**Who it is for**
- Growers and contractors with narrow-row vineyards, where a tractor is too wide and compacts the soil.
- They need a tracked tool carrier: it takes loads and exchangeable tools along the row and powers them. The driver, up to 100 kg, walks behind or rides.

**Business**
- 60 a year. A middle-priced machine.
- The maker is a small farm-machinery works with sheet, tube, machining, welding and coating shops. Outside suppliers offer castings, forgings, mouldings, springs, gears and hydraulic units.

**Size and mass**
- At most 750 mm wide, 1,500 mm high and 2,000 mm long.
- At most 450 kg without fluids.
- At least 90 mm clear under the body.

**Work**
- 24 hp.
- Payload 600 kg on the level, 500 kg on rough ground. Slopes to 20 degrees.
- At least 4 km/h ahead and astern, never above 6 km/h.
- Mean ground pressure at most 40 kPa when loaded.
- Two hours' work on one filling at an average of 10 kW.

**Existing tools**
- Flat base 380 x 780 mm, carried 450 mm above the ground.
- A 20 mm hinge pin lies across, 13 mm ahead of the base's front edge and 8 mm below its underside.
- They run on oil at 160 bar. Five double-acting functions share at least 12 l/min; one more takes a steady, adjustable flow of up to 18 l/min.

**Safety**
- One press stops travel and tools.
- It parks loaded on 20 degrees. Setting or releasing takes at most 200 N by hand.
- No hot surface within the driver's casual reach.

**Environment and service**
- Mud, dust, rain and stones, -5 to 40 °C.
- Track tension and wheels are looked after on the farm with hand tools.

---

**What the brief asks of the machine**

1. **Design for 1,000 kg.** That is about 400 kg of machine with 600 kg on the level, or with 500 kg and a 100 kg driver on rough ground. On 20 degrees, with a rolling resistance of 0.08, the tracks must push 9,810 x (0.342 + 0.075) = 4.1 kN.

2. **Track size from ground pressure.** Two tracks 180 wide touch the ground over 782 mm, from front roller to sprocket: 9,810 / (2 x 782 x 180) = 35 kPa. With 500 between their middles, the machine is 680 wide.

**Fitting 24 hp between two tracks**

3. **The engine stands behind the load, under the controls.** From foot to air cleaner it is 465 tall. Under a bed at 450, with a belly at 112, only 338 is free. The pumps' bodies are 88 tall and do fit there.

4. **The shaft line lies lengthways.** Engine, bell housing and pumps make 262 + 110 + 455 = 827 mm, so set across they would break the 750 limit. An air-cooled petrol V-twin is chosen. A diesel of this power is much heavier and would use up the mass limit.

5. **Hydrostatic drive, not gearbox and clutches.** The tools need oil anyway, and two variable pumps let each track run either way from one stick. Each 8 cm³ pump gives 28 l/min to a 250 cm³ motor: 112 rpm. Eleven teeth at 72 pitch make that 5.3 km/h. A gate under the stick stops the pumps at 12 of their 13 degrees astern: 4.9 km/h.

6. **The motors drive the sprockets directly.**
   - Needed: 4.1 kN / 2 x 0.126 m = 260 N m each.
   - Given: 540 N m at 160 bar, 675 at the relief valve. The rest is for turning and soft ground.
   - The splined shaft's 28 mm root sees 16 x 540,000 / (π x 28³) = 125 MPa.
   - Each motor ends 35 from the machine's middle, which leaves no length for a reducer.
   - A 6008 bearing beside the sprocket takes the track's pull. The sprocket overhangs it by 30 mm, so the motor shaft must steady the hub.

**Keeping the track down and tight**

7. **Two fixed rollers and a rocking pair on each side.** The bogie swings 10 degrees each way over stones. Wheels turn on sealed 6204 bearings behind lip seals. Their axles sit in open slots, so once the track is off, a wheel comes out after two nuts.

8. **A screw tensions the idler's fork.** If half the machine climbs on one idler, 4.9 kN acts 205 ahead of the sleeve. The grooved 38 mm stem has about 8,600 mm³ of section modulus: 117 MPa. With the fork run out 55 for a stretched track this is 148, and a 2 g bump doubles it to 297. S355, at 345, would keep too little in hand; 42CrMo4, at 650, holds twice that load. A 30 mm stem would see 620. The sleeve is a stock 50 x 50 x 5 tube, which puts the stem 5 above the idler's axle; the fork's arms are 41 high to take both. The stem and yoke are one piece, so no weld crosses the stem.

**One welded body**

9. **Two 6 mm S355 hull sides carry everything.** They flare out under two 50 x 50 x 4 rails, whose tops are the 450 load plane. Their tails carry engine, tower legs and step through a neck about 90 deep. The driver alone puts 510 N m on 2 x 6 x 90² / 6 = 16,200 mm³: 31 MPa. With the engine and a 2 g bump the estimate is 115 MPa. Laden across a hollow, the lowered step's rear tube bears 3.5 kN: shared evenly, that makes 3,500 x 620 / 16,200 = 134. The right side alone holds the step's lock, so it may see nearly 200, against a yield of 355.

10. **The oil tank is the nose.** It uses the room under the bed and puts weight ahead. It encloses about 22 litres and is filled with about 17. A baffle sends returning oil round the tank before the pumps draw it.

11. **The tower holds what must stay dry or in reach.** It has 12.5 litres of petrol (234 x 224 x 239 inside), battery, cooler, valves and stick. A bowl round the filler drains spilt petrol to the ground, away from the silencer.

**Standing still, and standing on it**

12. **A sprung pin in a sprocket gap parks each track.** Loaded on 20 degrees, and with the tooth's flank at 33 degrees, each pin bears 3,355 / 2 x 126 / 117.5 / cos 33° = 2,150 N, which is 11 MPa of shear. One lever draws both through cables, at an estimated 140 N.

13. **The step folds and locks in both places.** Lowered, its rear tube is also a tail support. A fixed step would stand in the way of a walking driver.

**Tools and supply**

14. **Two gear pumps on the same shaft.** At 3,600 rpm, 4 cm³ gives 14 l/min to a five-section valve and 6 cm³ gives 21 l/min to a flow-regulated one. Both valves are rated at 180 bar. Pressure hoses climb behind the front panel, shielded from the exhaust. Returns pass the cooler.

**Making 60 a year**

- Plates are laser-cut and bent, tubes sawn or bent, and round pieces turned. At this volume no press tool or die pays.
- Sand casting is kept for two shapes: the ductile-iron idler and the aluminium bell housing.
- The frame is MIG welded in a fixture. Bearing seats and motor pilots are then bored in line, because welding would pull finished bores out of true.
- Sprockets are laser-cut from 450 HB plate and welded warm to 42CrMo4 hubs.
- Threads, seats and sliding faces are masked before powder coating.
- Engine, pumps, motors, valves, cooler, tracks, bearings, seals and electrics are bought.

**Assembly and service**

1. Weld, bore, tap and coat the frame; hang and shim the oil tank.
2. Fit brake pins and bearings, press in both sprockets, then fit the motors from inside the hull.
3. Fit wheels, bogies, forks and tracks.
4. Fit joystick, battery, cooler, fuel tank and valves.
5. Slide in engine and pumps as one unit from behind; bolt the far bracket last, so that its slots leave the pump unstrained.
6. Fit brake lever, exhaust and guards; connect hoses, cables and wires.
7. Fill, bleed and set neutral; fit hatch, step and covers; test stop and brake.

**Check against the brief**

- Width: met, 680.
- Height: met, 1,346, and about 1,352 with a valve lever pulled.
- Length: met, 1,613 with the step stowed and 1,779 lowered, and 30 more with the tension screws run right out.
- Mass: met by estimate, 405 kg.
- Clearance: met, 102 under the belly's bolt heads.
- 24 hp: missed. The engine gives 16.5 kW, or 22 hp. One of at least 24 x 0.746 = 17.9 kW must replace it; its mass and fit are to be checked.
- Payload and 20 degrees: drive torque met straight uphill, 260 of 540 N m; turning there, strength on rough ground and stability with tall tools to be tested.
- Speed: met on the level, 5.3 ahead and 4.9 astern. Downhill, 6 isn't ruled out: without slip, the load reaches it by driving the engine to 3,950 rpm. The engine's braking on 20 degrees must be worked out, and the gate narrowed if it falls short.
- Ground pressure: met at 1,000 kg, 35 kPa. With full tanks and a driver on top of the 600 kg it is 39, by an estimated mass; 40 allows 1,148 kg in all. The machine must be weighed with its new engine and guards, and get wider tracks if it exceeds that.
- Two hours' work: to be tested; about 2.6 h if the engine burns 0.35 kg/kWh.
- Tool base and oil: met. The bed is 384 wide and 783 long behind the pin's tube. The 12 and 18 l/min ask 83% of what the gear pumps sweep; at 160 bar such pumps give about 90%.
- Hinge pin: met. The tube's bore is 21, and one long 20 mm pin goes in from the side. Plain side plates on the bed would meet it by 2 mm, so their lower front corners are notched 5.5 high, which leaves 3.5 above the pin.
- One-press stop: met on the level, where the circuit stops the engine; to be tested. Missed on a slope: the motors leak, so the machine creeps until the pins are set by hand. A brake that the button sets must be added.
- Parking and lever force: to be tested.
- Hot surfaces: missed at the tail pipe, which stands bare behind the silencer's guard, and at the engine's cylinder heads, which are open to the sides below the side covers. The silencer is guarded at its outer side and front, but bare above and behind, as is the exhaust bend ahead of the right head; the guards' temperatures are to be tested. All these bare places must get mesh guards too, shaped to the heads and exhaust of the new engine, and the engine's cooling has to be tested with them.
- Mud, dust, rain, stones and -5 to 40 °C: to be tested.
- Farm service: met for track tension and for changing whole wheels, which need only hand tools; missed for wheel bearings, which need a press. Complete wheels are therefore to be sold as spare parts; this stays open until the buyer agrees.
- Price: not costed; to be done before release.

**Trade-offs**

- With an empty bed and a driver on the step, the nose lifts at about 6 degrees uphill, and the machine settles onto its tail. He must walk there, or carry a tool of about 200 kg. The drop can throw him off, so the step must stay locked up until that weight, as ballast or as a tool weighed empty, is fixed to the bed, and must keep it there while lowered. The interlock has to be worked out, and the weight tested in a start uphill on 20 degrees.
- Full tool flow at 160 bar is 9.6 kW, and the loaded climb at full speed is 6.1 kW. With losses the engine can't give both, nor can one of 17.9 kW. The buyer must say whether both are needed at once.
- The fork's 38 mm stem costs 4 kg and room under the track. A 30 mm one would have almost no reserve with a worn track and a hard bump. If it bent, the track could come off, and on a slope that side would no longer brake. The sleeve's top lies 19 below the horns of a straight track; at a tension of 1 kN the track sags 105 N/m x (0.9 m)² / (8 x 1,000 N) = 11 mm.
- The motor shaft's share of the sprocket's tilt, 5.4 kN x 0.03 m = 160 N m, needs an endurance test.

To the buyer: the model that follows doesn't have the 24 hp engine, the added mesh guards, the stop button's brake and the step's interlock yet. Its release must wait for all of them.

design.py (build123d, millimetres) builds the pieces and their assembly, and ends with product, the parts list, where each made piece names the folder of its shop programs. Its other words: bodies: what moves as one, the first standing still; joins: how the copies of a body hold; joints: a tree, each at 0 in the pose drawn; stops: copies that meet at the end of a range; loops: pins that close a linkage; couples: gears, screws, belts and cables; followers: pushed along until they touch; rolls: how it runs on the floor; springs: their two ends; cables: drawn only; order: each copy with the way it comes from, and how far; show: about six seconds of the product at work; along: threaded on before the wire is fixed; bends: pressed aside as the other moves; carries: the load of its use; yearly: how many are made in a year; spec: the ratings, loads, sizes and flows of such a product; drives: what moves each axis; tools: tool points with their payload. Part 1 of 6:

FILE: design.py
"""Narrow tracked vineyard tool carrier, 24 hp, hydrostatic.

Sizes are in the machine's own frame: x rearward from the sprocket axis, y to the driver's right, z up from the ground.
FACING turns every copy so that the nose points to -y of the product's frame.
"""

import math
from collections import defaultdict
from functools import cache
from itertools import pairwise

from build123d import *


FACING = Rot(0, 0, 90)
BACK, AHEAD, RIGHT, LEFT, UP, DOWN = Vector(1, 0, 0), Vector(-1, 0, 0), Vector(0, 1, 0), Vector(0, -1, 0), Vector(0, 0, 1), Vector(0, 0, -1)
SIDES = (1, -1)
SIDE_NAME = {1: "right", -1: "left"}


def sin(degrees):
    return math.sin(math.radians(degrees))


def cos(degrees):
    return math.cos(math.radians(degrees))


def tan(degrees):
    return math.tan(math.radians(degrees))


# Fasteners, by thread size
CLEAR = {6: 6.6, 8: 9, 10: 11, 12: 13, 16: 17}
PITCH = {6: 1, 8: 1.25, 10: 1.5, 12: 1.75, 16: 2}
FLATS = {6: 10, 8: 13, 10: 16, 12: 18, 16: 24}
HEX_HEAD = {6: 4, 8: 5.3, 10: 6.4, 12: 7.5}
NUT_H = {6: 5.2, 8: 6.8, 10: 8.4, 12: 10.8, 16: 14.8}
LOCKNUT_H = {6: 7, 8: 9.2, 10: 11.4, 12: 14.4, 16: 19.6}
WASHER_BORE = {6: 6.4, 8: 8.4, 10: 10.5, 12: 13, 16: 17}
WASHER_D = {6: 12, 8: 16, 10: 20, 12: 24, 16: 30}
WASHER_T = {6: 1.6, 8: 1.6, 10: 2, 12: 2.5, 16: 3}
BEND_R = {1.5: 1.5, 2: 2, 3: 3, 4: 4, 5: 6, 6: 8}  # inside radius, by thickness
TAP_DRILL = {6: 5, 8: 6.8, 10: 8.5, 12: 10.2}
THIN_NUT_H, WAVE_WASHER_T, THREAD_PROUD = 6, 0.5, 3  # M12 thin nut; DIN 137 washer, pressed flat; thread beyond a locknut
WELD_GAP = 0.4  # a piece that is welded into a cut hole
EDGE_BREAK = 0.3  # at 45 degrees, on the cut edges of large sheets that a hand meets; it is in their programs, and they are drawn square
NUT_BOSS_D, NUT_BOSS_L, NUT_BOSS_TAP, NUT_BOSS_DRILL, NUT_BOSS_CHAMFER = 18, 22, 15, 17.5, 1.5  # blind M8 boss, welded into tube and tank walls
SEAT_OVER, BORE_UNDER, BUSH_OVER, BORING_STOCK = 0.01, 0.02, 0.04, 0.6  # bearing seats k5, wheel bores N7, bushes s7; left in a bore until it is welded
G38, G12, G34, UNF38 = (16.66, 1.337), (20.96, 1.814), (26.44, 1.814), (9.53, 1.058)  # major diameter and pitch: ISO 228 pipe threads, 3/8-24 UNF
SAE_A_PILOT, SAE_A_BOLTS = 82.55, 106.4  # SAE J744 size A, two bolts: motors and pump
J609_PILOT, J609_CIRCLE = 146.05, 165.1  # SAE J609 engine face

# Tracks and sprockets
TRACK_Y, TRACK_W, TRACK_PITCH, LINKS = 250, 180, 72, 35
CORD, CARCASS, TREAD_BASE, TRACK_T = 9, 14, 24, 42  # depths from the inner face
CORE_D, CORE_RISE, GROOVE_W, HORN_W, HORN_H, WINDOW_L = 22, 10, 28, 14, 24, 44
TEETH, ROOT_R, TIP_R, SPROCKET_T = 11, 107, 124, 20
SPROCKET_Z = TRACK_T + CORE_RISE + ROOT_R  # the track lies on the ground as far back as the sprocket
GAP_ROOT_W, GAP_FLANK = 20, 33
HUB_D, HUB_COLLAR_D, HUB_SHOULDER_D, HUB_COLLAR_T, HUB_FLOAT = 40, 56, 46, 5, 1
SPLINES, SPLINE_D, SPLINE_ROOT_D, SPLINE_W = 6, 32, 28, 7  # ISO 14, 6 x 28 x 32: the root sees 125 MPa at 540 N m, and 157 at the relief valve
END_WASHER_D, END_WASHER_T, LOCK_SCREW_R, STRIP_T, STRIP_W = 70, 5, 27, 1, 18
MOTOR_FACE_Y, MOTOR_PLATE_T, MOTOR_FLANGE_T, MOTOR_L, MOTOR_D, MOTOR_SHOULDER_Y = 195, 12, 16, 160, 90, 203
MOTOR_PORTS_Y, MOTOR_PORT_X, MOTOR_PILOT_L, MOTOR_SHAFT_LEAD = (92, 128), -55, 6, 3
BOSS_D, BOSS_L, BOSS_SPIGOT, BOSS_FLOOR, BOSS_THROAT_D = 86, 26, 4, 5, 60
MAIN_BEARING, MAIN_GROOVE = (40, 68, 15), (71, 2.65)  # 6008; groove to DIN 472

# Rollers, bogies and idlers
ROLLER_X, ROLLER_R, BOGIE_ROLLER_R = (-782, -208), 68, 60
BOGIE_X, BOGIE_Z, BOGIE_ARM, BOGIE_SWING = -495, 121, 97, 10
ROLLER_SINK = 1  # the machine's weight presses the rims into the rubber
ROLLER_Z, BOGIE_ROLLER_Z = TRACK_T + ROLLER_R - ROLLER_SINK, TRACK_T + BOGIE_ROLLER_R - ROLLER_SINK
BOGIE_DROP = BOGIE_Z - BOGIE_ROLLER_Z
IDLER_X, IDLER_Z, IDLER_R, IDLER_RIM_W, IDLER_BLEND = -900, 215, 75, 22, 8
WHEEL_BEARING, WHEEL_GROOVE, SEAL_W = (20, 47, 14), (49.5, 1.85), 7  # 6204, with C3 clearance because both rings are pressed; groove to DIN 472
WHEEL_HUB_D, WHEEL_HUB_BORE, AXLE_COLLAR_D = 60, 40, 25
SEAL_SUNK, CLIP_DEPTH = 0.5, 9  # from the hub's end
BEARING_DEPTH = CLIP_DEPTH + WHEEL_GROOVE[1] + WHEEL_BEARING[2]
DISC_D, DISC_T, HUB_TO_SHOULDER = 56, 1.5, 2.5
FLANGE_Y, FLANGE_T, FLANGE_BEND_R, FLANGE_CONE = 31, 4, 8, (10, 6)
BOGIE_PLATE_T, BOGIE_HALF, BOGIE_TUBE_D, BOGIE_BUSH = 6, 61.5, 35, (20, 23, 20, 30, 1.5)  # bush: bore, outside, length, flange, its thickness

# Track frames and tensioners
CHANNEL_X, CHANNEL_Z, CHANNEL_HALF, CHANNEL_T, END_PLATE_T = (-812, -135), (85, 195), 70, 6, 8
RIB_X, RIB_Z, RIB_T = (-185, -70), (122, 170), 6  # tie the motor plates to the hull
NOTCH_R, IDLER_NOTCH = 19, ((16, 76), (44, 32))  # depth and width of its two steps
SLIDE_PLATE_L, SLIDE_PLATE_HALF, SLIDE_PLATE_T, PLUG_WELD_D = 105, 62, 3, 8
PLUG_WELDS = ((12, 50), (36, 36), (62, 18), (86, 40))  # from the front edge, and from the middle
SLEEVE, SLEEVE_WALL, SLEEVE_CORNER, SLEEVE_X = 50, 5, 10, (-695, -480)  # EN 10219 hollow section, R5 inside; it is welded on with its seam down
STEM, STEM_CHAMFER, STEM_END_X, STEM_BLEND = 38, 3, -520, 12  # 1 to spare on each flat, and the chamfers clear the sleeve's corners
STEM_Z = CHANNEL_Z[1] + SLEEVE / 2  # 5 above the idler's axle
SEAM_GROOVE = (8, 1.5, 220)  # width, depth and length, under the stem: it passes the bead inside the sleeve
GUSSET_X, GUSSET_T, GUSSET_REACH, THRUST_T = -660, 8, 56, 12
BEAD_RELIEF = 6  # the inner gussets' corners clear the cross tube's welds
FORK_HALF, FORK_T, FORK_H, FORK_TIP, YOKE_X, YOKE_LAND = 37.5, 10, (-16, 25), 22, (-810, -785), 8  # the arms' lower and upper edges count from the idler's axle
TENSION_SCREW_L, TENSION_TRAVEL = 120, SLEEVE_X[1] - STEM_END_X
SLOT_PLAY, SLOT_FLARE = 0.5, (3, 6)  # a side, for coat and welding, until the nuts draw the plates in; the lead-in of a slot's mouth, across and along
IDLER_WASHER = (16.2, 35, WASHER_T[16])  # hardened and close-bored: at 90 N m the axle's shoulder bears 310 MPa
# half length to the axle's shoulder, thickness of the plate that it is clamped in, thread, washers under the nut
AXLES = {"Roller": (CHANNEL_HALF - CHANNEL_T - SLOT_PLAY - WASHER_T[12], CHANNEL_T, 12, 1),
         "Bogie roller": (BOGIE_HALF - BOGIE_PLATE_T - SLOT_PLAY - WASHER_T[12], BOGIE_PLATE_T, 12, 2),
         "Idler": (FORK_HALF - SLOT_PLAY - WASHER_T[16], FORK_T, 16, 1)}

# Parking brake, which is set as the machine stands; its lever hangs under the hatch, right of the engine
BRAKE_ANGLE, BRAKE_R, BRAKE_STROKE, BRAKE_OVERRUN = 148, 117.5, 14, 2  # the pins run back a little more as the lever passes its dead centre
BRAKE_X, BRAKE_Z = BRAKE_R * cos(BRAKE_ANGLE), SPROCKET_Z + BRAKE_R * sin(BRAKE_ANGLE)
GUIDE_D, GUIDE_Y, GUIDE_BORE, SPRING_ROOM_D, SPRING_ROOM_Y, TAIL_HOLE_D = 25, (156, 234), 16, 14, (161, 190), 8.5
PIN_D, PIN_L, PIN_TAPER, PIN_NOSE_L, PIN_TAIL_D, PIN_THREAD_L, PULL_ROD_D, PULL_ROD_L = 15.8, 47, 5, 13, 8, 12, 14, 32
BRAKE_SPRING = {"wire": 1.6, "outer": 13, "active_coils": 12, "free_length": 55, "fitted_length": SPRING_ROOM_Y[1] + BRAKE_STROKE - SPRING_ROOM_Y[0]}  # 39 N engaged, 84 N released
LEVER_Y, LEVER_Z, LEVER_D, LEVER_X, LEVER_REACH, LEVER_BEND_R, LEVER_ANGLE, LEVER_THROW = 150, 710, 12, (420.5, 510), 182, 24, 195, 100
LEVER_BRACKET_X, LEVER_BRACKET_W, LEVER_BRACKET_T, LEVER_SCREW_Y = (433, 483), 70, 5, 24
SHEATH_DROP, SHEATH_REACH = 75, (16, 38)  # where the bracket's foot holds the sheaths: below the lever, and ahead of the front leg
CABLE_BAR_R, CABLE_BAR_T, CABLE_EYE_R, CABLE_EYE_ANGLE, CABLE_EYE_W = 15, 12, 17, 2, 8  # released, the eye lies 12 degrees past dead centre
STOP_R, STOP_HEAD_D, CROSS_PIN_D, CROSS_PIN_ANGLE = 21, 10, 4, 130
STAY_Y, STAY_T, STAY_W, STAY_OFFSET = 70, 4, 30, 24
SHEATH_ANCHOR_L, ADJUSTER_L, ADJUSTER_HEAD, ADJUSTER_TRAVEL = 18, 30, 7, 6

# Hull, rails and tray
HULL_Y, HULL_T, HULL_FLOOR, FLARE_Z, FLARE_X, HULL_STEP_X, HULL_TAIL_R = 152, 6, 112, 354, (-1005, -175), 60, 25
HULL_IN = HULL_Y - HULL_T
CROSS_TUBE, CROSS_WALL, CROSS_X, REAR_TUBE_X = 60, 4, (-660, -300), 98
MOTOR_NOTCH_W, MOTOR_NOTCH_TOP, MOTOR_NOTCH_R = 116, 240, 50
HULL_HAUNCH_R = 150  # where the side steps down to its tail: engine, step and skid hang on the neck between this and the motor's notch; behind the track
HULL_TOOLING_HOLE = (90, 200)  # holds the plate while its edges are broken; behind the sprocket
CRADLE_X, CRADLE_T = (135, 305), 8
RAIL, RAIL_WALL, RAIL_CORNER, RAIL_Y, RAIL_Z = 50, 4, 5, 175, 425
RAIL_TOP, RAIL_BOTTOM, TRAY_Y = RAIL_Z + RAIL / 2, RAIL_Z - RAIL / 2, RAIL_Y + RAIL / 2
RAIL_SCREW_X = (-902, -255, -220, -175)
BEAM_X, TOOL_BAR_D, TOOL_BAR_WALL, TOOL_BAR_L, TOOL_BAR_Z = (-1025, -985), 27, 3, 240, 442
TRAY_X, TRAY_TOP, TRAY_T, TRAY_HOLE, TRAY_LIP, TRAY_END_T = (-1044, -210), 519, 8, (-929, 484, 18), 32, 4
EYE_D, EYE_WALL, EYE_L, REAR_EYE = 30, 6, 20, (-80, 378)
ANCHOR_T, ANCHOR_Y, ANCHOR_BOLT, ANCHOR_EAR_R, ANCHOR_WINDOW, ANCHOR_GUSSET_T = 6, 266, (-70, 389), 24, (163, 195, 367, 403), 5
BELLY_T, BELLY_SCREW_Y = 3, 110

# Oil tank, which is the nose
NOSE_X, NOSE_KNEE_Z, NOSE_CHIN_X, TANK_BACK_X, TANK_TOP, TANK_Y, TANK_T, TANK_LIP = -1040, 321, -945, -700, 397, 140, 3, 3
TANK_BOLTS, SHIM_T, SHIM_W, SHIM_L = ((-860, 268), (-738, 255)), 2, 24, 120  # the tank goes in with 2 to spare on each side, and shims fill what is left
MANHOLE_X, MANHOLE_D, RING_D, RING_T, RING_PROUD, RING_CIRCLE, RING_SCREWS, RING_TAP, COVER_T = -812, 106, 160, 15, 2, 140, 6, 10, 6
O_RING, O_RING_RECESS = (112, 3), (118, 2.4)
OIL_NECK, NECK_D, NECK_BORE, NECK_L, NECK_THREAD = (-940, 80), 50, 40, 28, (48, 2, 16)
PORT_D, PORT_L, PORT_PROUD, RETURN_PORT_D = 26, 14, 6, 36
# y and z on the rear wall. Nose down 20 degrees, leaning 10 and with the oil at the dipstick's tip, the charge port is still 50 under
TANK_PORTS = {"charge": (50, 195), "drain": (-72, 250), "return": (-105, 198)}
TANK_BAFFLE_X, TANK_BAFFLE_Y, TANK_BAFFLE_TOP = -900, -50, 300
PLUG_X, FILTER_AT, FILTER_PORT_Y, FILTER_SCREW_X = -750, (-470, 240), 112, 22

# Tower
HOOP_D, HOOP_WALL, HOOP_R, HOOP_Y, HOOP_ROOT_Y = 30, 2, 60, 300, 160
TOWER_X, TOWER_Z, TOWER_LEAN, HOOP_TOP = 26, 432, 4.5, 1055
SLANT_X, SLANT_LEAN, SLANT_END_Z, HOOP_KNEE_Z, HOOP_FOOT = 415, 13.5, 790, 415, (430, 232, 175)
TOWER_HALF = HOOP_Y - HOOP_D / 2
TOWER = Plane((TOWER_X, 0, TOWER_Z), x_dir=LEFT, z_dir=(-cos(TOWER_LEAN), 0, sin(TOWER_LEAN)))  # through the front tubes; its y runs up the slope
SLANT = Plane((SLANT_X, 0, HOOP_TOP), x_dir=RIGHT, z_dir=(cos(SLANT_LEAN), 0, sin(SLANT_LEAN)))  # through the upper rear tubes


def front_x(z):
    return TOWER_X + (z - TOWER_Z) * tan(TOWER_LEAN)


def slant_x(z):
    return SLANT_X + (HOOP_TOP - z) * tan(SLANT_LEAN)


HOOP_BACK_X = slant_x(SLANT_END_Z)
PANEL_T, PANEL_OFF, PANEL_TOP, PANEL_ARCH, PANEL_LIP, PANEL_LIP_HALF = 2, 13, 329, 18, 22, 220
GRILLE, GRILLE_SLOT, GRILLE_PITCH, GRILLE_V = (8, 5), (52, 14), (65, 28), 241
SHIELD_T, SHIELD_U, SHIELD_V, SHIELD_SCREW_U, SHIELD_HALF, SHIELD_DEPTH, SHIELD_H = 1.5, 13, 103, 198, 182, 55, 100
SHIELD_SCREWS = [(SHIELD_U + way * SHIELD_SCREW_U, SHIELD_V) for way in SIDES]
PANEL_SPARE_U = (-268, -216)
SHELF_TOP, SHELF_T, SHELF_LIP_Z, SHELF_SKIRT_Z = 753, 3, 792, 725
DECK_T, DECK_FRONT_Z, DECK_BACK_Z, DECK_SEAT_X = 3, 1033, 1031, (135, 365)
NECK_NOTCH = (70, -15)  # width and top of the notch in the rear lip, behind the hinge: the fuel tank's neck goes in under it with 9 to spare
DECK_TOP = HOOP_TOP + HOOP_D / 2 + DECK_T
HANDRAIL_D, HANDRAIL_X, HANDRAIL_Z, HANDRAIL_R = 27, 215, 1303, 70
VALVE_PLATE_T, VALVE_PLATE_TOP = 8, 1188
VALVE_PLATE_BACK = HANDRAIL_X - HANDRAIL_D / 2
CONSOLE_Y, CONSOLE_TOP, CONSOLE_BACK, CONSOLE_BEVEL, CONSOLE_T = (-150, 25), 1215, 310, (25, 20), 2
REST_D, REST_Y, REST_Z, REST_BACK, REST_R, REST_POST_X = 12, (70, 272), 1180, 365, 24, 305
SIDE_COVER_T, SIDE_COVER_TOP, SIDE_COVER_LOW, COVER_RAIL_T, COVER_RAIL_H = 2, 1040, (702, 654), 6, 34
COVER_SCREWS_TOP, COVER_SCREWS_LOW = ((198, 1022), (298, 1022)), ((118, 730), (266, 730), (414, 730))
LOUVRE_W, LOUVRE_H, LOUVRE_PITCH, LOUVRE_SHORT = 8, 100, 23.5, 34
LOUVRE_ROWS = ((154, 895, 11), (141, 762, 13))  # foot of the first long slot, count

# Oil cooler, in the tower's front plane
COOLER_U, COOLER_V, COOLER_DEPTH, COOLER_FLANGE_T = (-262, -8), (364, 600), 42, 3
COOLER_SCREWS = [(u, v) for u in (-230, -36) for v in (346, 614)]
COOLER_PORT_V, COOLER_PORT_W, FAN_D = (388, 558), -22, 200
FAN_CENTRE = (sum(COOLER_U) / 2, sum(COOLER_V) / 2)
GUARD_U, GUARD_V, GUARD_T, GUARD_CORNER, GUARD_HOLE_D, GUARD_PITCH, GUARD_ROWS = (-283, 15), (333, 626), 2, 14, 12, (19, 17), 14
SHELF_SCREW, SHELF_SPARE, DECK_SCREW = (110, 346), (215, 346), (266, 618)

# Hatch, in the plane of the tower's back
HATCH_T, HATCH_HALF, HATCH_V, HATCH_LIP, HATCH_SWING = 2, 280, (-335, -29), 18, 90
HINGE_V, HINGE_R, HINGE_L, HINGE_LEAF, HINGE_T, HINGE_SCREW_V, HINGE_SCREW_U = -27, 4, 400, 25, 2, 16, (-160, 0, 160)
HANDLE_V, HANDLE_SPAN = -265, 100
STRUT_Y, STRUT_FOOT, STRUT_HEAD, STRUT_LUG_T, STRUT_LUG_R, STRUT_EYE_W = -230, (430, 775), (-97, -22), 4, 12, 8

# Step
STEP_PIVOT, STEP_L, STEP_UNDER, STEP_T, CHEEK_T, STEP_EYE_R = (462, 205), 260, 50, 4, 6, 22  # lowered, the tread's underside is 50 below the pivot
STEP_HALF = HULL_Y + WASHER_T[16] + SLOT_PLAY  # between the cheeks, which lie outside the hull's tails
STEP_HOLES, STEP_HOLE_D, STEP_HOLE_PITCH, STEP_FOOT_AT, TOE_BOARD_HALF, TOE_BOARD_H = (7, 5), 24, 40, 120, 104, 88
STEP_TOOLING_HOLES = [(s * 2.5 * STEP_HOLE_PITCH, STEP_FOOT_AT + STEP_HOLE_PITCH / 2) for s in SIDES]  # hold the tread while its edges are broken
STEP_SCREW, STEP_PIVOT_HOLE_D = (16, 20, 12, 18, 24, 11), 16.3  # ISO 7379: shoulder and its length, thread and its length, head and its height
SKID_D, SKID_WALL, SKID_AT, SKID_LAND, SKID_DRAIN_D = 42, 3, 238, 6, 10
LOCK_R, LOCK_ANGLE, LOCK_EAR_R, LOCK_WING = 70, 160, 26, (48, 86)  # the plunger's place when stowed; the right tail's wing, behind and above the pivot
LOCK_PIN_D, LOCK_HOLE_D, LOCK_STROKE, LOCK_THREAD, LOCK_BOSS_D, LOCK_BOSS_L, LOCK_HEAD_H = 12, 12.5, 10, (20, 1.5), 32, 20, 10
LOCK_AT = Vector(LOCK_R, 0).rotate(Axis.Z, LOCK_ANGLE)
DISC_STACK = 3  # in series, under each screw's head
DISC_SPRING = (16.3, 31.5, 0.8, (HULL_IN + STEP_SCREW[1] - STEP_HALF - CHEEK_T) / DISC_STACK)  # DIN 2093: bore, outside, thickness, and its height as fitted, which is 1.85 when free
BUFFER_D, BUFFER_H, BUFFER_Y, BUFFER_STUD_L = 20, 15, 80, 15

# Engine, bell housing and pumps; the engine's and the pump's sizes count from their flange faces on the crank axis
CRANK_Z, ENGINE_X, ENGINE_FOOT = 360, 150, 133
ENGINE_BOLTS = [(x, y) for x in (30, 130) for y in (-98, 98)]
CYLINDER_X, CYLINDER_L, VEE, EXHAUST_PORT, EXHAUST_SCREW = {1: 40, -1: 75}, 110, 45, (140, 195), 26
SHAFT_D, SHAFT_L, KEY_W, SPACER_BORE, SPACER_D, SPACER_L, COUPLING_D = 28.58, 70, 6.35, 29, 42, 10, 64  # 1 1/8 inch shaft, 1/4 inch key
PUMP_SHAFT_D, PUMP_SHAFT_L, PUMP_FLANGE_T, PUMP_HALF, PUMP_H = 15.88, 32, 14, 55, 44
BELL_L, BELL_R, BELL_WALL, BELL_END_T, BELL_FLANGE_R, BELL_FLANGE_T, BELL_SPIGOT = 110, (69, 73), 7, 18, 96, 12, 3
PUMP_X = ENGINE_X - BELL_L
SWASH_X = {1: -85, -1: -205}  # control shafts, by the side that they stand out of; each pump's ports face the other way and feed that track
PUMP_PORTS_Z, PUMP_FOOT_X, PUMP_FOOT_Y, PUMP_SPACER = (22, -15), -400, 28, (20, 15)
PUMP_BRACKET_T, PUMP_BRACKET_SCREW_Y = 5, 60
SWASH_SWING, SWASH_ARM, SWASH_SQUARE, SWASH_LEVER_T, SWASH_LEVER_HALF = 13, 72, 10, 4, 21
SWASH_CRANK = 50  # the lever's eye stands so far ahead of its shaft, to make room for the cable's guide tube
CABLE_END_L, GUIDE_TUBE_D = {"Long cable end": 188, "Short cable end": 71}, 11  # from the bulkhead to the end of the guide tube
CENTRING_Y, CENTRING_T, CENTRING_R, CENTRING_GAP, CENTRING_POST_D = 58, 3, 45, 7, 12
CENTRING_SPRING = {"wire": 2, "outer": 20, "active_coils": 5, "free_length": 40, "fitted_length": 30}  # 48 N at neutral, 97 N at full stroke: 40 N at the knob
CENTRING_WINDOW_H, SETTING_SLOT = 19, 6  # slots let neutral be set by 4 degrees each way
CENTRING_POST_X = (SWASH_LEVER_HALF + CENTRING_POST_D / 2 + CENTRING_R * sin(SWASH_SWING)) / cos(SWASH_SWING)
SWASH_LEVER_Y = CENTRING_Y + CENTRING_T + (CENTRING_GAP - SWASH_LEVER_T) / 2
PUMP_NECK_D, CABLE_ANCHOR_T = 78, 4

# Exhaust and guards
CAN_X, CAN_Y, CAN_Z, CAN_WALL, CAN_END_T, CAN_EAR_Y, CAN_SCREWS = (92, 212), (-280, -220), (450, 600), 2, 3, -307, ((105, -296), (195, -296))
PIPE_D, PIPE_WALL, PIPE_R, PIPE_RUN, PIPE_IN, TAIL_Z, EXHAUST_FLANGE_T = 25, 1.5, 38, {1: 76, -1: 70}, 2, (476, 370), 6
STUB_D, STUB_L, STUB_SEAT_D, STUB_HOLE_D, SLIP_L = 32, 22, 29, 27, 20  # the slip joints, in which the pipes grow by up to 2.5
CAN_STAY_T, CAN_STAY_X, CAN_PAD_Y, CAN_PAD_Z, CAN_PAD_SCREW_X = 6, (4, 62), -108, 45, (18, 48)  # from the engine's face on the crank axis
GASKET_T, BAFFLE_Z, BAFFLE_HOLE_D = 1.5, 515, 8
SCREEN_T, SCREEN_X, SCREEN_Y, SCREEN_WING, HEAT_GUARD_Z = 1.5, (82, 230), -313, 45, 385
STARTER_GUARD_X, STARTER_GUARD_Z, STARTER_GUARD_T, STARTER_GUARD_SCREWS = (100, 336), (192, 376), 2, ((190, 204), (280, 204))
STARTER_GUARD_STEP = (300, 280)  # behind and below it, the solenoid's lead comes in

# Valves and controls
VALVE_Z, VALVE_PITCH, VALVE_SWING, VALVE_PIVOT, VALVE_ROD_X, VALVE_ROD_L = 1085, 38, 12, (-26, 118), 42, 108
VALVES = {"Valve bank": (5, -132), "Flow valve": (1, 197)}  # sections, y of the middle
VALVE_SCREW_Z, VALVE_EAR_T = (12, 83), 20
STICK_X, STICK_Y, STICK_Z, STICK_OFFSET, STICK_D, STICK_TOP = 241, 170, 1030, 44, 12, 1200
STICK_AHEAD, STICK_ASTERN, STICK_STEER = 16, 13.5, 15  # the gate gives the pumps their whole 13 degrees ahead, 5.3 km/h, and 12 astern, 4.9 km/h
STICK_BRACKET_T, STICK_BRACKET_HALF, STICK_SCREW, STICK_HOLE_D, STICK_PLATE_T = 4, 46, (34, 24), 56, 2
BLOCK_X, BLOCK_H, BLOCK_FLOAT, STICK_BUSH, PIVOT_BUSH = (-13, 37), 30, 0.6, (10, 12, 7, 18, 1), (14, 16, 8, 22, 1)
PIVOT_SLEEVE = (10.2, PIVOT_BUSH[0] - 0.05, 2 * (STICK_BRACKET_HALF - STICK_BRACKET_T))  # bore, outside, length
BLOCK_L = PIVOT_SLEEVE[2] - 2 * PIVOT_BUSH[4] - BLOCK_FLOAT
ROCKER_T, ROCKER_ARM, ROCKER_NECK, ROD_END_OUT, ROD_END_L, ROD_END_STUD_L = 12, 35, 18, 12, 30, 12.5
THROTTLE_AT, THROTTLE_LEAN, THROTTLE_SWING, THROTTLE_PIVOT, THROTTLE_SCREW_Y = (386, 250), 40, 35, 18, 22
STOP_AT, STOP_HOLE_D, STOP_STROKE, METER_AT, METER_HOLE_D = (272, -95), 22.5, 4, (-25, 1150), 52.5

# Fuel tank and electrics
FUEL_X, FUEL_HALF, FUEL_H, FUEL_T, FUEL_NECK, FUEL_PORT = (184, 422), 114, 243, 2, (360, -60), (400, -20)  # 12.5 litres
BOWL_D, BOWL_WALL, BOWL_GRIP, BOWL_SPOUT_Z, SPILL_D, SPILL_ANGLE, SPILL_REACH = 84, 2.5, 1.5, 10, 10, -54, 90  # the spill bowl round the filler, and its drain hose
SPILL_WAY = Vector(cos(SPILL_ANGLE), sin(SPILL_ANGLE), 0)
SPILL_AT, SPILL_HOLE_D = tuple(Vector(FUEL_NECK) + SPILL_WAY * SPILL_REACH)[:2], SPILL_D + 6
FUEL_FEET = [(x, y) for x in (240, 395) for y in (-80, 80)]
FUEL_FLOOR = SHELF_TOP + PORT_PROUD
BATTERY_X, BATTERY_Y, BATTERY_LEDGE, BATTERY_H, BATTERY_SHEET, MAT_T = (105, 230), (-283, -118), 157, 175, 2, 3
BATTERY_FLOOR, CLAMP_L, CLAMP_DROP, CLAMP_ROD_X = SHELF_TOP + BATTERY_SHEET + MAT_T, 140, 30, 14
BOX_AT, BOX_SCREW_X, REGULATOR_AT, REGULATOR_SCREW_X = (350, -245), 52, (350, -160), 45
WIRE_HOLE, DECK_WIRE_HOLE = (272, -195, 36), (258, -80, 80)
LEAD_Z, LEAD_D, CLIP_T, CLIP_FOOT = 735, 8, 2, WIRE_HOLE[0] - FUEL_FEET[0][0]  # the starter's lead under the shelf
RISER_AT, SHELF_RISER_AT, RETURN_AT, BANK_HOSE_AT, COOLED_HOSE_AT = (172, 266), (172, 256), (170, -30), (84, -141), (85, -99)  # where hoses pass deck and shelf
HOSE_HOLE_D, RETURN_HOLE_D = 34, 40  # their grommets pass the nuts of made-up hoses, G 3/8 and G 1/2, which are 25.4 and 31.2 over the corners


# ---------------------------------------------------------------- sketches and solids that many pieces use

def outline(points, corners=()):
    """A closed outline; corners: (index, radius) of those that are rounded."""
    with BuildSketch() as sketch:
        with BuildLine():
            Polyline(*points, close=True)
        make_face()
        for k, radius in corners:
            fillet(sketch.vertices().sort_by_distance(points[k])[0], radius)
    return sketch.sketch


def span(u, v, radius=0):
    """A rectangle from u[0] to u[1] and from v[0] to v[1]."""
    return outline([(u[0], v[0]), (u[1], v[0]), (u[1], v[1]), (u[0], v[1])], [(k, radius) for k in range(4) if radius])


def folded(points, t, radius=None):
    """The section of a bent sheet: one face runs through the points, and the metal lies to its left."""
    radius = radius or BEND_R[t]
    face = [Vector(p) for p in points]
    ways = [(b - a).normalized() for a, b in pairwise(face)]
    lefts = [Vector(-w.Y, w.X) for w in ways]
    mitres = [lefts[0], *((a + b) / (1 + a.dot(b)) for a, b in pairwise(lefts)), lefts[-1]]
    other = [p + m * t for p, m in zip(face, mitres)]
    corners = []
    for k, (a, b) in enumerate(pairwise(ways), 1):
        outside = a.cross(b).Z > 0
        corners += [(k, radius + t * outside), (2 * len(face) - 1 - k, radius + t * (not outside))]
    return outline(face + other[::-1], corners)


def open_slot(end, width, angle, length=80):
    """A slot with a round end centred on end, which runs out at the angle."""
    with BuildSketch() as sketch:
        with Locations(Location(end, angle) * Pos(length / 2, 0)):
            SlotCenterToCenter(length, width)
    return sketch.sketch


def axle_slot(axle, d, angle, mouth):
    """An open slot whose end lies on the axle, flared where it leaves the plate, so far from the axle."""
    half, (across, along) = CLEAR[d] / 2, SLOT_FLARE
    with BuildSketch() as sketch:
        with Locations(Location(axle, angle)):
            add(open_slot((half - d / 2, 0), CLEAR[d], 0))
            add(outline([(mouth - along, -half), (mouth, -half - across), (mouth, half + across), (mouth - along, half)]))
    return sketch.sketch


def hollow_section(w, h, wall, corner):
    with BuildSketch() as sketch:
        RectangleRounded(w, h, corner)
        RectangleRounded(w - 2 * wall, h - 2 * wall, corner - wall, mode=Mode.SUBTRACT)
    return sketch.sketch


def half_section(points, corners=()):
    """The section of a round piece, as (radius, z), to be revolved about z."""
    return Plane.XZ * outline(points, corners)


def both_ends(points):
    """A run of (radius, z) from the middle outward, with its mirror image before it."""
    return [(r, -z) for r, z in points[::-1]] + points


def side_plane(y):
    """Sketches here have the machine's x and z as their axes; they extrude toward -y."""
    return Plane.XZ.offset(-y)


def bent_tube(points, d, radius, wall=0):
    with BuildPart() as tube:
        with BuildLine() as path:
            FilletPolyline(*points, radius=radius)
        with BuildSketch(Plane(points[0], z_dir=Vector(points[1]) - Vector(points[0]))):
            Circle(d / 2)
            if wall:
                Circle(d / 2 - wall, mode=Mode.SUBTRACT)
        sweep(path=path.wire())
    return tube.part


def ring(bore, d, h):
    """A plain ring that stands on z = 0."""
    with BuildPart() as piece:
        with BuildSketch():
            Circle(d / 2)
            Circle(bore / 2, mode=Mode.SUBTRACT)
        extrude(amount=h)
    return piece.part


def turned(points, corners=()):
    with BuildPart() as piece:
        revolve(half_section(points, corners), Axis.Z)
    return piece.part


def block(x, y, z, radius=0):
    solid = Solid.make_box(abs(x[1] - x[0]), abs(y[1] - y[0]), abs(z[1] - z[0]), Plane((min(x), min(y), min(z))))
    return solid.fillet(radius, solid.edges()) if radius else solid


def rod(start, way, d, length):
    return Solid.make_cylinder(d / 2, length, Plane(start, z_dir=way))


def hexagon(start, way, flats, length):
    plane, corner = Plane(start, z_dir=way), flats / 2 / cos(30)
    return Solid.extrude(Face(Wire.make_polygon([plane.from_local_coords((corner * cos(a), corner * sin(a))) for a in range(0, 360, 60)])), plane.z_dir * length)


def elbow(start, way, reach, onward, d=18):
    """A hydraulic elbow: hexagon, leg, knee, and the union that the hose is screwed to, which ends 30 from the knee."""
    knee = Vector(start) + way * reach
    return [hexagon(start, way, d + 4, 8), rod(start, way, d - 2, reach), Pos(knee) * Solid.make_sphere(d / 2 + 1),
            rod(knee, onward, d - 2, 20), hexagon(knee + onward * 16, onward, d + 4, 14)]


def spline_outline(play=0.0):
    """Six straight splines, as a polygon."""
    root, tip, half = SPLINE_ROOT_D / 2 + play, SPLINE_D / 2 + play, SPLINE_W / 2 + play
    foot, land = (math.sqrt(r ** 2 - half ** 2) for r in (root, tip))
    tooth = [Vector(foot, -half), Vector(land, -half), Vector(tip, 0), Vector(land, half), Vector(foot, half)]
    tooth += [Vector(root, 0).rotate(Axis.Z, a) for a in (22, 30, 38)]
    return [tuple(p.rotate(Axis.Z, 360 / SPLINES * k))[:2] for k in range(SPLINES) for p in tooth]


def oval_flange():
    """An SAE A two-bolt flange with its ears on y."""
    with BuildSketch() as sketch:
        Circle(50)
        add(outline([(0, -84), (44, -22), (44, 22), (0, 84), (-44, 22), (-44, -22)], [(0, 16), (3, 16)]))
    return sketch.sketch


# ---------------------------------------------------------------- hull and tray

def hull_side(side):
    flare = RAIL_BOTTOM - FLARE_Z - HULL_T * cos(45)
    relief_z, relief_w, cradle_top = FLARE_Z - 16, 16, CRANK_Z - ENGINE_FOOT + 13
    (foot_x, _, foot_z), (step_x, step_z), (behind, above) = HOOP_FOOT, STEP_PIVOT, LOCK_WING  # the tail carries the tower's rear legs and the step
    low, end, top = foot_z - HULL_TAIL_R, step_x + STEP_EYE_R, step_z + above
    wing = [(step_x + behind, top), (step_x - behind, top), (step_x - behind - top + cradle_top, cradle_top)]  # the step's plunger rides on it from hole to hole
    tail, corners = (wing, [(7, 18), (8, 60), (9, 40)]) if side > 0 else ([(end, step_z + STEP_EYE_R), (CRADLE_X[1], cradle_top)], [(7, 18), (8, 40)])
    profile = [(FLARE_X[0], relief_z), (-770, 190), (TANK_BACK_X - 10, HULL_FLOOR), (REAR_TUBE_X + 35, HULL_FLOOR), (REAR_TUBE_X + 60, low), (foot_x + HOOP_D / 2, low), (end, foot_z + HOOP_D / 2), *tail,
               (HULL_STEP_X + 45, cradle_top), (HULL_STEP_X, RAIL_BOTTOM), (FLARE_X[1] + relief_w, RAIL_BOTTOM), (FLARE_X[1] + relief_w, relief_z), (FLARE_X[1], relief_z)]
    with BuildPart() as plate:
        with BuildSketch(side_plane(HULL_Y)):
            add(outline(profile, [(4, 20), (5, 20), (6, 20), *corners, (7 + len(tail), HULL_HAUNCH_R), (8 + len(tail), 10)]))
            with Locations((foot_x, foot_z)):
                Circle((HOOP_D + WELD_GAP) / 2, mode=Mode.SUBTRACT)
            with Locations(STEP_PIVOT):
                Circle(STEP_PIVOT_HOLE_D / 2, mode=Mode.SUBTRACT)
            with Locations((FLARE_X[1] + relief_w / 2, relief_z)):
                Circle(relief_w / 2, mode=Mode.SUBTRACT)
            for x in CROSS_X:
                add(span((x - (CROSS_TUBE + WELD_GAP) / 2, x + (CROSS_TUBE + WELD_GAP) / 2), (0, HULL_FLOOR + CROSS_TUBE)), mode=Mode.SUBTRACT)
            add(span((-MOTOR_NOTCH_W / 2, MOTOR_NOTCH_W / 2), (0, MOTOR_NOTCH_TOP), MOTOR_NOTCH_R), mode=Mode.SUBTRACT)
            with Locations((BRAKE_X, BRAKE_Z)):
                Circle(GUIDE_D / 2, mode=Mode.SUBTRACT)
            with Locations(*TANK_BOLTS, HULL_TOOLING_HOLE):
                Circle(CLEAR[8] / 2, mode=Mode.SUBTRACT)
            if side > 0:
                with Locations(*[(FILTER_AT[0] + way * FILTER_SCREW_X, FILTER_AT[1]) for way in SIDES]):
                    Circle(CLEAR[8] / 2, mode=Mode.SUBTRACT)
                with Locations(*STARTER_GUARD_SCREWS):
                    Circle(6 / 2, mode=Mode.SUBTRACT)
                with Locations(STEP_PIVOT), Locations(LOCK_AT, LOCK_AT.rotate(Axis.Z, -90)):
                    Circle(LOCK_HOLE_D / 2, mode=Mode.SUBTRACT)
        extrude(amount=HULL_T, dir=LEFT)
        extrude(Plane.YZ.offset(FLARE_X[0]) * folded([(HULL_Y, relief_z), (HULL_Y, FLARE_Z), (HULL_Y + flare, FLARE_Z + flare)], HULL_T), FLARE_X[1] - FLARE_X[0], dir=BACK)
        if side < 0:
            mirror(about=Plane.XZ, mode=Mode.REPLACE)
    return plate.part


def make_right_hull_side():
    return hull_side(1)


def make_left_hull_side():
    return hull_side(-1)


CROSS_HALF, CROSS_CORNER = TRACK_Y - CHANNEL_HALF, 8


def cross_tube(half, bracket=False):
    with BuildPart() as tube:
        extrude(Plane.XZ * hollow_section(CROSS_TUBE, CROSS_TUBE, CROSS_WALL, CROSS_CORNER), half, both=True)
        with Locations(*[(0, s * BELLY_SCREW_Y, -CROSS_TUBE / 2) for s in SIDES]):
            Hole(NUT_BOSS_D / 2, 2 * CROSS_WALL)
        if bracket:
            with Locations(*[Plane((-CROSS_TUBE / 2, s * PUMP_BRACKET_SCREW_Y, 0), z_dir=AHEAD) for s in SIDES]):
                Hole(NUT_BOSS_D / 2, 2 * CROSS_WALL)
    return tube.part


def make_front_cross_tube():
    return cross_tube(CROSS_HALF)


def make_middle_cross_tube():
    return cross_tube(CROSS_HALF, bracket=True)


def make_rear_cross_tube():
    return cross_tube(HULL_IN)


def make_threaded_boss():
    """z = 0 is the face that the screw enters. In a tube, the weld fills its chamfer and is dressed flush."""
    r, core = NUT_BOSS_D / 2, TAP_DRILL[8] / 2
    with BuildPart() as boss:
        revolve(half_section([(0, -NUT_BOSS_L), (r, -NUT_BOSS_L), (r, -NUT_BOSS_CHAMFER), (r - NUT_BOSS_CHAMFER, 0), (8 / 2, 0), (8 / 2, -NUT_BOSS_TAP), (core, -NUT_BOSS_TAP), (core, -NUT_BOSS_DRILL), (0, -NUT_BOSS_DRILL)]), Axis.Z)
    return boss.part


def make_engine_cradle():
    with BuildPart() as plate:
        with BuildSketch():
            add(span([x - ENGINE_X for x in CRADLE_X], (-HULL_IN, HULL_IN)))
            with Locations(*ENGINE_BOLTS):
                Circle(CLEAR[10] / 2, mode=Mode.SUBTRACT)
            with Locations(((ENGINE_BOLTS[0][0] + ENGINE_BOLTS[-1][0]) / 2, 0)):
                SlotOverall(130, 70, rotation=90, mode=Mode.SUBTRACT)
        extrude(amount=-CRADLE_T)
    return plate.part


RAIL_X = (BEAM_X[1], TOWER_X - HOOP_D / 2)


def make_rail():
    """Its outer wall takes the bosses for the tool screws; turned over, it serves the other side."""
    with BuildPart() as tube:
        extrude(Plane.YZ.offset(RAIL_X[0]) * hollow_section(RAIL, RAIL, RAIL_WALL, RAIL_CORNER), RAIL_X[1] - RAIL_X[0], dir=BACK)
        with Locations(*[Plane((x, RAIL / 2, 0), z_dir=RIGHT) for x in RAIL_SCREW_X]):
            Hole(NUT_BOSS_D / 2, 2 * RAIL_WALL)
    return tube.part


def make_front_beam():
    with BuildPart() as tube:
        extrude(Plane.XZ * hollow_section(BEAM_X[1] - BEAM_X[0], RAIL, RAIL_WALL, RAIL_CORNER), TRAY_Y - TANK_T, both=True)
        with Locations((0, 0, -RAIL / 2)):
            Hole(5 / 2, 2 * RAIL_WALL)  # vent
    return tube.part


def make_beam_cap():
    with BuildPart() as plate:
        with BuildSketch():
            RectangleRounded(BEAM_X[1] - BEAM_X[0], RAIL, RAIL_CORNER)
        extrude(amount=TANK_T)
    return plate.part


def make_tool_bar():
    """Open at both ends, for the hinge pin of a tool."""
    return ring(TOOL_BAR_D - 2 * TOOL_BAR_WALL, TOOL_BAR_D, TOOL_BAR_L)


def make_tool_eye():
    return ring(EYE_D - 2 * EYE_WALL, EYE_D, EYE_L)


def make_tray_side():
    """Its lower front corner is notched, so that a tool's hinge pin goes in from the side."""
    notch = TOOL_BAR_Z + TOOL_BAR_D / 2
    with BuildPart() as plate:
        with BuildSketch():
            add(outline([(TRAY_X[0], notch), (BEAM_X[0], notch), (BEAM_X[0], RAIL_TOP), (TRAY_X[1], RAIL_TOP), (TRAY_X[1], TRAY_TOP), (TRAY_X[0], TRAY_TOP)], [(0, 3), (1, 3), (5, 3)]))
            with Locations(TRAY_HOLE[:2]):
                Circle(TRAY_HOLE[2] / 2, mode=Mode.SUBTRACT)
        extrude(amount=TRAY_T / 2, both=True)
    return plate.part


def make_tray_end():
    with BuildPart() as plate:
        extrude(Plane.XZ * folded([(0, TRAY_TOP - RAIL_TOP), (-TRAY_LIP, TRAY_TOP - RAIL_TOP), (-TRAY_LIP, 0)], TRAY_END_T), TRAY_Y - TRAY_T, both=True)
    return plate.part


ANCHOR_X, ANCHOR_TOP = TOWER_X + ANCHOR_T / 2, TOWER_Z - HOOP_D / 2


def tool_anchor(side):
    ear_end = ANCHOR_BOLT[0] - ANCHOR_EAR_R
    u0, u1, v0, v1 = ANCHOR_WINDOW
    with BuildPart() as plate:
        extrude(Plane.XY.offset(FLARE_Z) * folded([(ANCHOR_X, HULL_Y), (ANCHOR_X, ANCHOR_Y), (ear_end, ANCHOR_Y)], ANCHOR_T), ANCHOR_TOP - FLARE_Z, dir=UP)
        with BuildSketch(side_plane(ANCHOR_Y)):
            add(span((ear_end - 1, 0), (FLARE_Z - 1, ANCHOR_TOP + 1)))
            add(outline([(1, FLARE_Z), (1, ANCHOR_TOP), (ear_end, ANCHOR_BOLT[1] + ANCHOR_EAR_R), (ear_end, ANCHOR_BOLT[1] - ANCHOR_EAR_R)], [(2, 20), (3, 20)]), mode=Mode.SUBTRACT)
            with Locations(ANCHOR_BOLT):
                Circle(CLEAR[12] / 2)
        extrude(amount=ANCHOR_T, dir=LEFT, mode=Mode.SUBTRACT)
        extrude(Plane.YZ.offset(ANCHOR_X) * outline([(u0, v0), (u1 - 10, v0), (u1, v1), (u0, v1)], [(k, 3) for k in range(4)]), ANCHOR_T, dir=AHEAD, mode=Mode.SUBTRACT)
        if side < 0:
            mirror(about=Plane.XZ, mode=Mode.REPLACE)
    return plate.part


def make_right_tool_anchor():
    return tool_anchor(1)


def make_left_tool_anchor():
    return tool_anchor(-1)


def make_anchor_gusset():
    with BuildPart() as plate:
        extrude(outline([(FLARE_X[1] + 8, HULL_Y), (ANCHOR_X, HULL_Y), (ANCHOR_X, ANCHOR_Y), (-10, ANCHOR_Y), (FLARE_X[1] + 8, HULL_Y + 25)], [(2, 14), (4, 10)]), ANCHOR_GUSSET_T / 2, both=True)
    return plate.part


BELLY_SCREWS = [(x, s * BELLY_SCREW_Y) for x in (*CROSS_X, REAR_TUBE_X) for s in SIDES]


def make_belly_cover():
    with BuildPart() as plate:
        with BuildSketch():
            add(span((CROSS_X[0] - CROSS_TUBE / 2, REAR_TUBE_X + CROSS_TUBE / 2), (2 - HULL_IN, HULL_IN - 2), 10))
            with Locations(*BELLY_SCREWS):
                Circle(CLEAR[8] / 2, mode=Mode.SUBTRACT)
            with Locations((sum(CROSS_X) / 2, 0), (CROSS_X[1] / 2, 0)):
                SlotOverall(80, 14, mode=Mode.SUBTRACT)
        extrude(amount=-BELLY_T)
    return plate.part


# ---------------------------------------------------------------- oil tank and fuel tank

TANK_FLOOR = HULL_FLOOR + TANK_LIP


def make_tank_side(hole_d=NUT_BOSS_D + WELD_GAP):
    back, top = TANK_BACK_X + TANK_LIP, TANK_TOP + 2
    with BuildPart() as plate:
        with BuildSketch():
            add(outline([(NOSE_X, top), (NOSE_X, NOSE_KNEE_Z), (NOSE_CHIN_X, HULL_FLOOR), (back, HULL_FLOOR), (back, top)], [(0, 3), (1, 9), (2, 9), (3, 3), (4, 9)]))
            with Locations(*TANK_BOLTS):
                Circle(hole_d / 2, mode=Mode.SUBTRACT)
        extrude(amount=TANK_T / 2, both=True)
    return plate.part


def make_tank_nose():
    front = NOSE_X + TANK_LIP
    with BuildPart() as plate:
        extrude(Plane.XZ * folded([(front, TANK_TOP), (front, NOSE_KNEE_Z + 1), (NOSE_CHIN_X + 2, TANK_FLOOR), (TANK_BACK_X, TANK_FLOOR)], TANK_T), TANK_Y - TANK_T, both=True)
        with Locations((PLUG_X, 0, TANK_FLOOR)):
            Hole((PORT_D + WELD_GAP) / 2, 2 * TANK_T)
    return plate.part

def make_tank_lid():
    with BuildPart() as plate:
        extrude(Plane.XZ * folded([(TANK_BACK_X, TANK_FLOOR + TANK_T), (TANK_BACK_X, TANK_TOP), (NOSE_X + TANK_LIP + TANK_T, TANK_TOP)], TANK_T), TANK_Y - TANK_T, both=True)
        with Locations((MANHOLE_X, 0, TANK_TOP)):
            Hole((RING_D + WELD_GAP) / 2, 2 * TANK_T)
        with Locations((*OIL_NECK, TANK_TOP)):
            Hole(NECK_BORE / 2, 2 * TANK_T)
        for name, (y, z) in TANK_PORTS.items():
            with Locations(Plane((TANK_BACK_X, y, z), z_dir=BACK)):
                Hole(((RETURN_PORT_D if name == "return" else PORT_D) + WELD_GAP) / 2, 2 * TANK_T)
    return plate.part


def make_tank_baffle():
    """The returning oil goes forward round it, and sheds its air, before it reaches the pumps. Its cut corner lets the tank drain."""
    wall, floor = TANK_BACK_X - TANK_T, TANK_FLOOR + TANK_T
    with BuildPart() as plate:
        extrude(outline([(TANK_BAFFLE_X, floor), (wall - 15, floor), (wall, floor + 15), (wall, TANK_BAFFLE_TOP), (TANK_BAFFLE_X, TANK_BAFFLE_TOP)], [(4, 20)]), TANK_T / 2, both=True)
    return plate.part


def make_tank_shim():
    """About the bolt that it hangs on."""
    with BuildPart() as shim:
        with BuildSketch():
            add(span((-SHIM_W / 2, SHIM_W / 2), (-SHIM_W / 2, SHIM_L - SHIM_W / 2), 3))
            add(open_slot((0, 0), CLEAR[8], -90), mode=Mode.SUBTRACT)
        extrude(amount=SHIM_T / 2, both=True)
    return shim.part


def welded_port(thread, d, length=PORT_L):
    with BuildPart() as port:
        revolve(half_section([(thread[0] / 2, -length), (d / 2, -length), (d / 2, -0.5), (d / 2 - 0.5, 0), (thread[0] / 2, 0)]), Axis.Z)
    return port.part


def make_tank_port():  # G 3/8
    return welded_port(G38, PORT_D)


def make_return_port():  # G 3/4
    return welded_port(G34, RETURN_PORT_D)


def neck_profile():
    d, _, length = NECK_THREAD
    return [(NECK_D / 2, 0), (NECK_D / 2, NECK_L - length - 5), (d / 2, NECK_L - length - 4), (d / 2, NECK_L - 1.5), (d / 2 - 1.5, NECK_L)]


def make_filler_neck():
    with BuildPart() as neck:
        revolve(half_section([(NECK_BORE / 2, 0), *neck_profile(), (NECK_BORE / 2, NECK_L)]), Axis.Z)
    return neck.part


def tank_ring_bore():
    d, depth = O_RING_RECESS
    return [(MANHOLE_D / 2, 0), (MANHOLE_D / 2, RING_T - depth), (d / 2, RING_T - depth), (d / 2, RING_T)]


RING_DRILL = RING_TAP + 1.5
RING_HOLES = [Vector(RING_CIRCLE / 2, 0, 0).rotate(Axis.Z, 360 / RING_SCREWS * (k + 0.5)) for k in range(RING_SCREWS)]  # the suction hose passes between two of them


def make_tank_ring():
    """Let into the lid, so that all that it carries stays under the rails; its holes are blind."""
    with BuildPart() as flange:
        revolve(half_section([*tank_ring_bore(), (RING_D / 2, RING_T), (RING_D / 2, 0)]), Axis.Z)
        with Locations(*[p + UP * RING_T for p in RING_HOLES]):
            Hole(6 / 2, RING_TAP)
            Hole(TAP_DRILL[6] / 2, RING_DRILL)
    return flange.part


def make_tank_flange():
    with BuildPart() as plate:
        with BuildSketch():
            Circle(RING_D / 2)
            Circle(27 / 2, mode=Mode.SUBTRACT)  # for the G 3/4 suction elbow
            with Locations(*RING_HOLES):
                Circle(CLEAR[6] / 2, mode=Mode.SUBTRACT)
        extrude(amount=COVER_T)
    return plate.part


FUEL_TOP = FUEL_FLOOR + FUEL_H


def make_fuel_tank_floor():
    with BuildPart() as plate:
        extrude(Plane.XZ * folded([(FUEL_X[0], FUEL_TOP - FUEL_T), (FUEL_X[0], FUEL_FLOOR), (FUEL_X[1] - FUEL_T, FUEL_FLOOR)], FUEL_T), FUEL_HALF - FUEL_T, both=True)
        with Locations((*FUEL_PORT, FUEL_FLOOR)):
            Hole((PORT_D + WELD_GAP) / 2, 2 * FUEL_T)
        with Locations(*[(x, y, FUEL_FLOOR) for x, y in FUEL_FEET]):
            Hole((NUT_BOSS_D + WELD_GAP) / 2, 2 * FUEL_T)
    return plate.part


def make_fuel_tank_top():
    with BuildPart() as plate:
        extrude(Plane.XZ * folded([(FUEL_X[1], FUEL_FLOOR), (FUEL_X[1], FUEL_TOP), (FUEL_X[0], FUEL_TOP)], FUEL_T), FUEL_HALF - FUEL_T, both=True)
        with Locations((*FUEL_NECK, FUEL_TOP)):
            Hole(NECK_BORE / 2, 2 * FUEL_T)
    return plate.part


def make_fuel_tank_end():
    with BuildPart() as plate:
        extrude(span((FUEL_X[0] - FUEL_T, FUEL_X[1] + FUEL_T), (FUEL_FLOOR - FUEL_T, FUEL_TOP + FUEL_T), 4), FUEL_T / 2, both=True)
    return plate.part


# ---------------------------------------------------------------- track frames and tensioners

def idler_notch():
    front, (wide, narrow) = CHANNEL_X[0], IDLER_NOTCH
    half = [(front - 1, wide[1] / 2), (front + wide[0], wide[1] / 2), (front + wide[0], narrow[1] / 2), (front + narrow[0], narrow[1] / 2)]
    return outline([(x, -y) for x, y in half] + half[::-1], [(1, 6), (2, 6), (3, 10), (4, 10), (5, 6), (6, 6)])


def make_track_frame():
    # where a bogie roller's axle stands at the end of its swing: its outer washer then meets the top of the notch
    reach = BOGIE_ARM * cos(BOGIE_SWING) + BOGIE_DROP * sin(BOGIE_SWING)
    high = BOGIE_Z + BOGIE_ARM * sin(BOGIE_SWING) - BOGIE_DROP * cos(BOGIE_SWING)
    low, top = CHANNEL_Z
    with BuildPart() as channel:
        extrude(Plane.YZ.offset(CHANNEL_X[0]) * folded([(CHANNEL_HALF, low), (CHANNEL_HALF, top), (-CHANNEL_HALF, top), (-CHANNEL_HALF, low)], CHANNEL_T), CHANNEL_X[1] - CHANNEL_X[0], dir=BACK)
        with BuildSketch(Plane.XZ):
            for x, z in [*((x, ROLLER_Z) for x in ROLLER_X), (BOGIE_X, BOGIE_Z)]:
                add(axle_slot((x, z), 12, -90, z - low))
            for way in SIDES:
                add(open_slot((BOGIE_X + way * reach, high + WASHER_D[12] / 2 - NOTCH_R), 2 * NOTCH_R, -90))
        extrude(amount=CHANNEL_HALF, both=True, mode=Mode.SUBTRACT)
        extrude(Plane.XY.offset(top) * idler_notch(), CHANNEL_T, dir=DOWN, mode=Mode.SUBTRACT)
    return channel.part


def make_slide_plate():
    """Doubles the track frame's notched end under the fork, and is plug welded to it."""
    front = CHANNEL_X[0]
    with BuildPart() as plate:
        with BuildSketch():
            add(span((front, front + SLIDE_PLATE_L), (-SLIDE_PLATE_HALF, SLIDE_PLATE_HALF), 3))
            add(idler_notch(), mode=Mode.SUBTRACT)
            with Locations(*[(front + x, s * y) for x, y in PLUG_WELDS for s in SIDES]):
                Circle(PLUG_WELD_D / 2, mode=Mode.SUBTRACT)
        extrude(amount=SLIDE_PLATE_T)
    return plate.part


def make_frame_end():
    with BuildPart() as plate:
        extrude(outline([(-CHANNEL_HALF, CHANNEL_Z[0]), (CHANNEL_HALF, CHANNEL_Z[0]), (CHANNEL_HALF, CHANNEL_Z[1]), (-CHANNEL_HALF, CHANNEL_Z[1])], [(0, 3), (1, 3), (2, 12), (3, 12)]), END_PLATE_T, dir=UP)
    return plate.part


def make_motor_rib():
    """Fills the room between the hull's side, the track frame and the motor plate; y is the distance from the machine's middle."""
    frame, step = TRACK_Y - CHANNEL_HALF, CHANNEL_X[1] + END_PLATE_T
    with BuildPart() as plate:
        extrude(outline([(RIB_X[0], HULL_Y), (RIB_X[1], HULL_Y), (RIB_X[1], MOTOR_FACE_Y), (step + 6, MOTOR_FACE_Y), (step + 6, frame), (RIB_X[0], frame)], [(4, 4)]), RIB_T / 2, both=True)
    return plate.part


PILOT_BORE, PILOT_DEPTH = 82.6, MOTOR_PILOT_L + 1  # for the motor's SAE A pilot; bored when the frame is welded, in line with the bearing's seat
BOSS_HOLE_D = 81.8  # as it is cut: it centres the bearing boss for welding, and leaves 0.4 a side to bore


TOOLING_HOLES = [(-62, 40), (-62, -40)]  # locate the plate in the welding jig, and hold it while it is bored


def motor_plate(side):
    """Both hands come from one blank; the motor lies on the face that is side along z, and its screws go into two M12 threads."""
    butt, ear = CHANNEL_X[1] + END_PLATE_T, SAE_A_BOLTS / 2 + 20
    with BuildPart() as plate:
        with BuildSketch():
            add(outline([(butt, -ear), (28, -ear), (60, -22), (60, 22), (28, ear), (butt, ear + 16)], [(1, 25), (2, 40), (3, 40), (4, 25), (5, 20)]))
            Circle(BOSS_HOLE_D / 2, mode=Mode.SUBTRACT)
            with GridLocations(0, SAE_A_BOLTS, 1, 2):
                Circle(12 / 2, mode=Mode.SUBTRACT)
            with Locations((BRAKE_X, BRAKE_Z - SPROCKET_Z)):
                Circle((GUIDE_D + WELD_GAP) / 2, mode=Mode.SUBTRACT)
            with Locations(*TOOLING_HOLES):
                Circle(8.5 / 2, mode=Mode.SUBTRACT)
        extrude(amount=MOTOR_PLATE_T / 2, both=True)
        with Locations(Plane(UP * side * MOTOR_PLATE_T / 2, z_dir=UP * side)):
            Hole(PILOT_BORE / 2, PILOT_DEPTH)
    return plate.part


def make_right_motor_plate():
    return motor_plate(1)


def make_left_motor_plate():
    return motor_plate(-1)


def boss_outside():
    spigot = BOSS_HOLE_D / 2 - 0.1
    return [(spigot - 0.5, -BOSS_SPIGOT), (spigot, 0.5 - BOSS_SPIGOT), (spigot, 0), (BOSS_D / 2, 0), (BOSS_D / 2, BOSS_L - 1), (BOSS_D / 2 - 1, BOSS_L)]


def boss_bore():
    seat = MAIN_BEARING[1] / 2
    return [(BOSS_THROAT_D / 2, -BOSS_SPIGOT), (BOSS_THROAT_D / 2, BOSS_FLOOR), (seat, BOSS_FLOOR), (seat, BOSS_L - 0.8), (seat + 0.8, BOSS_L)]
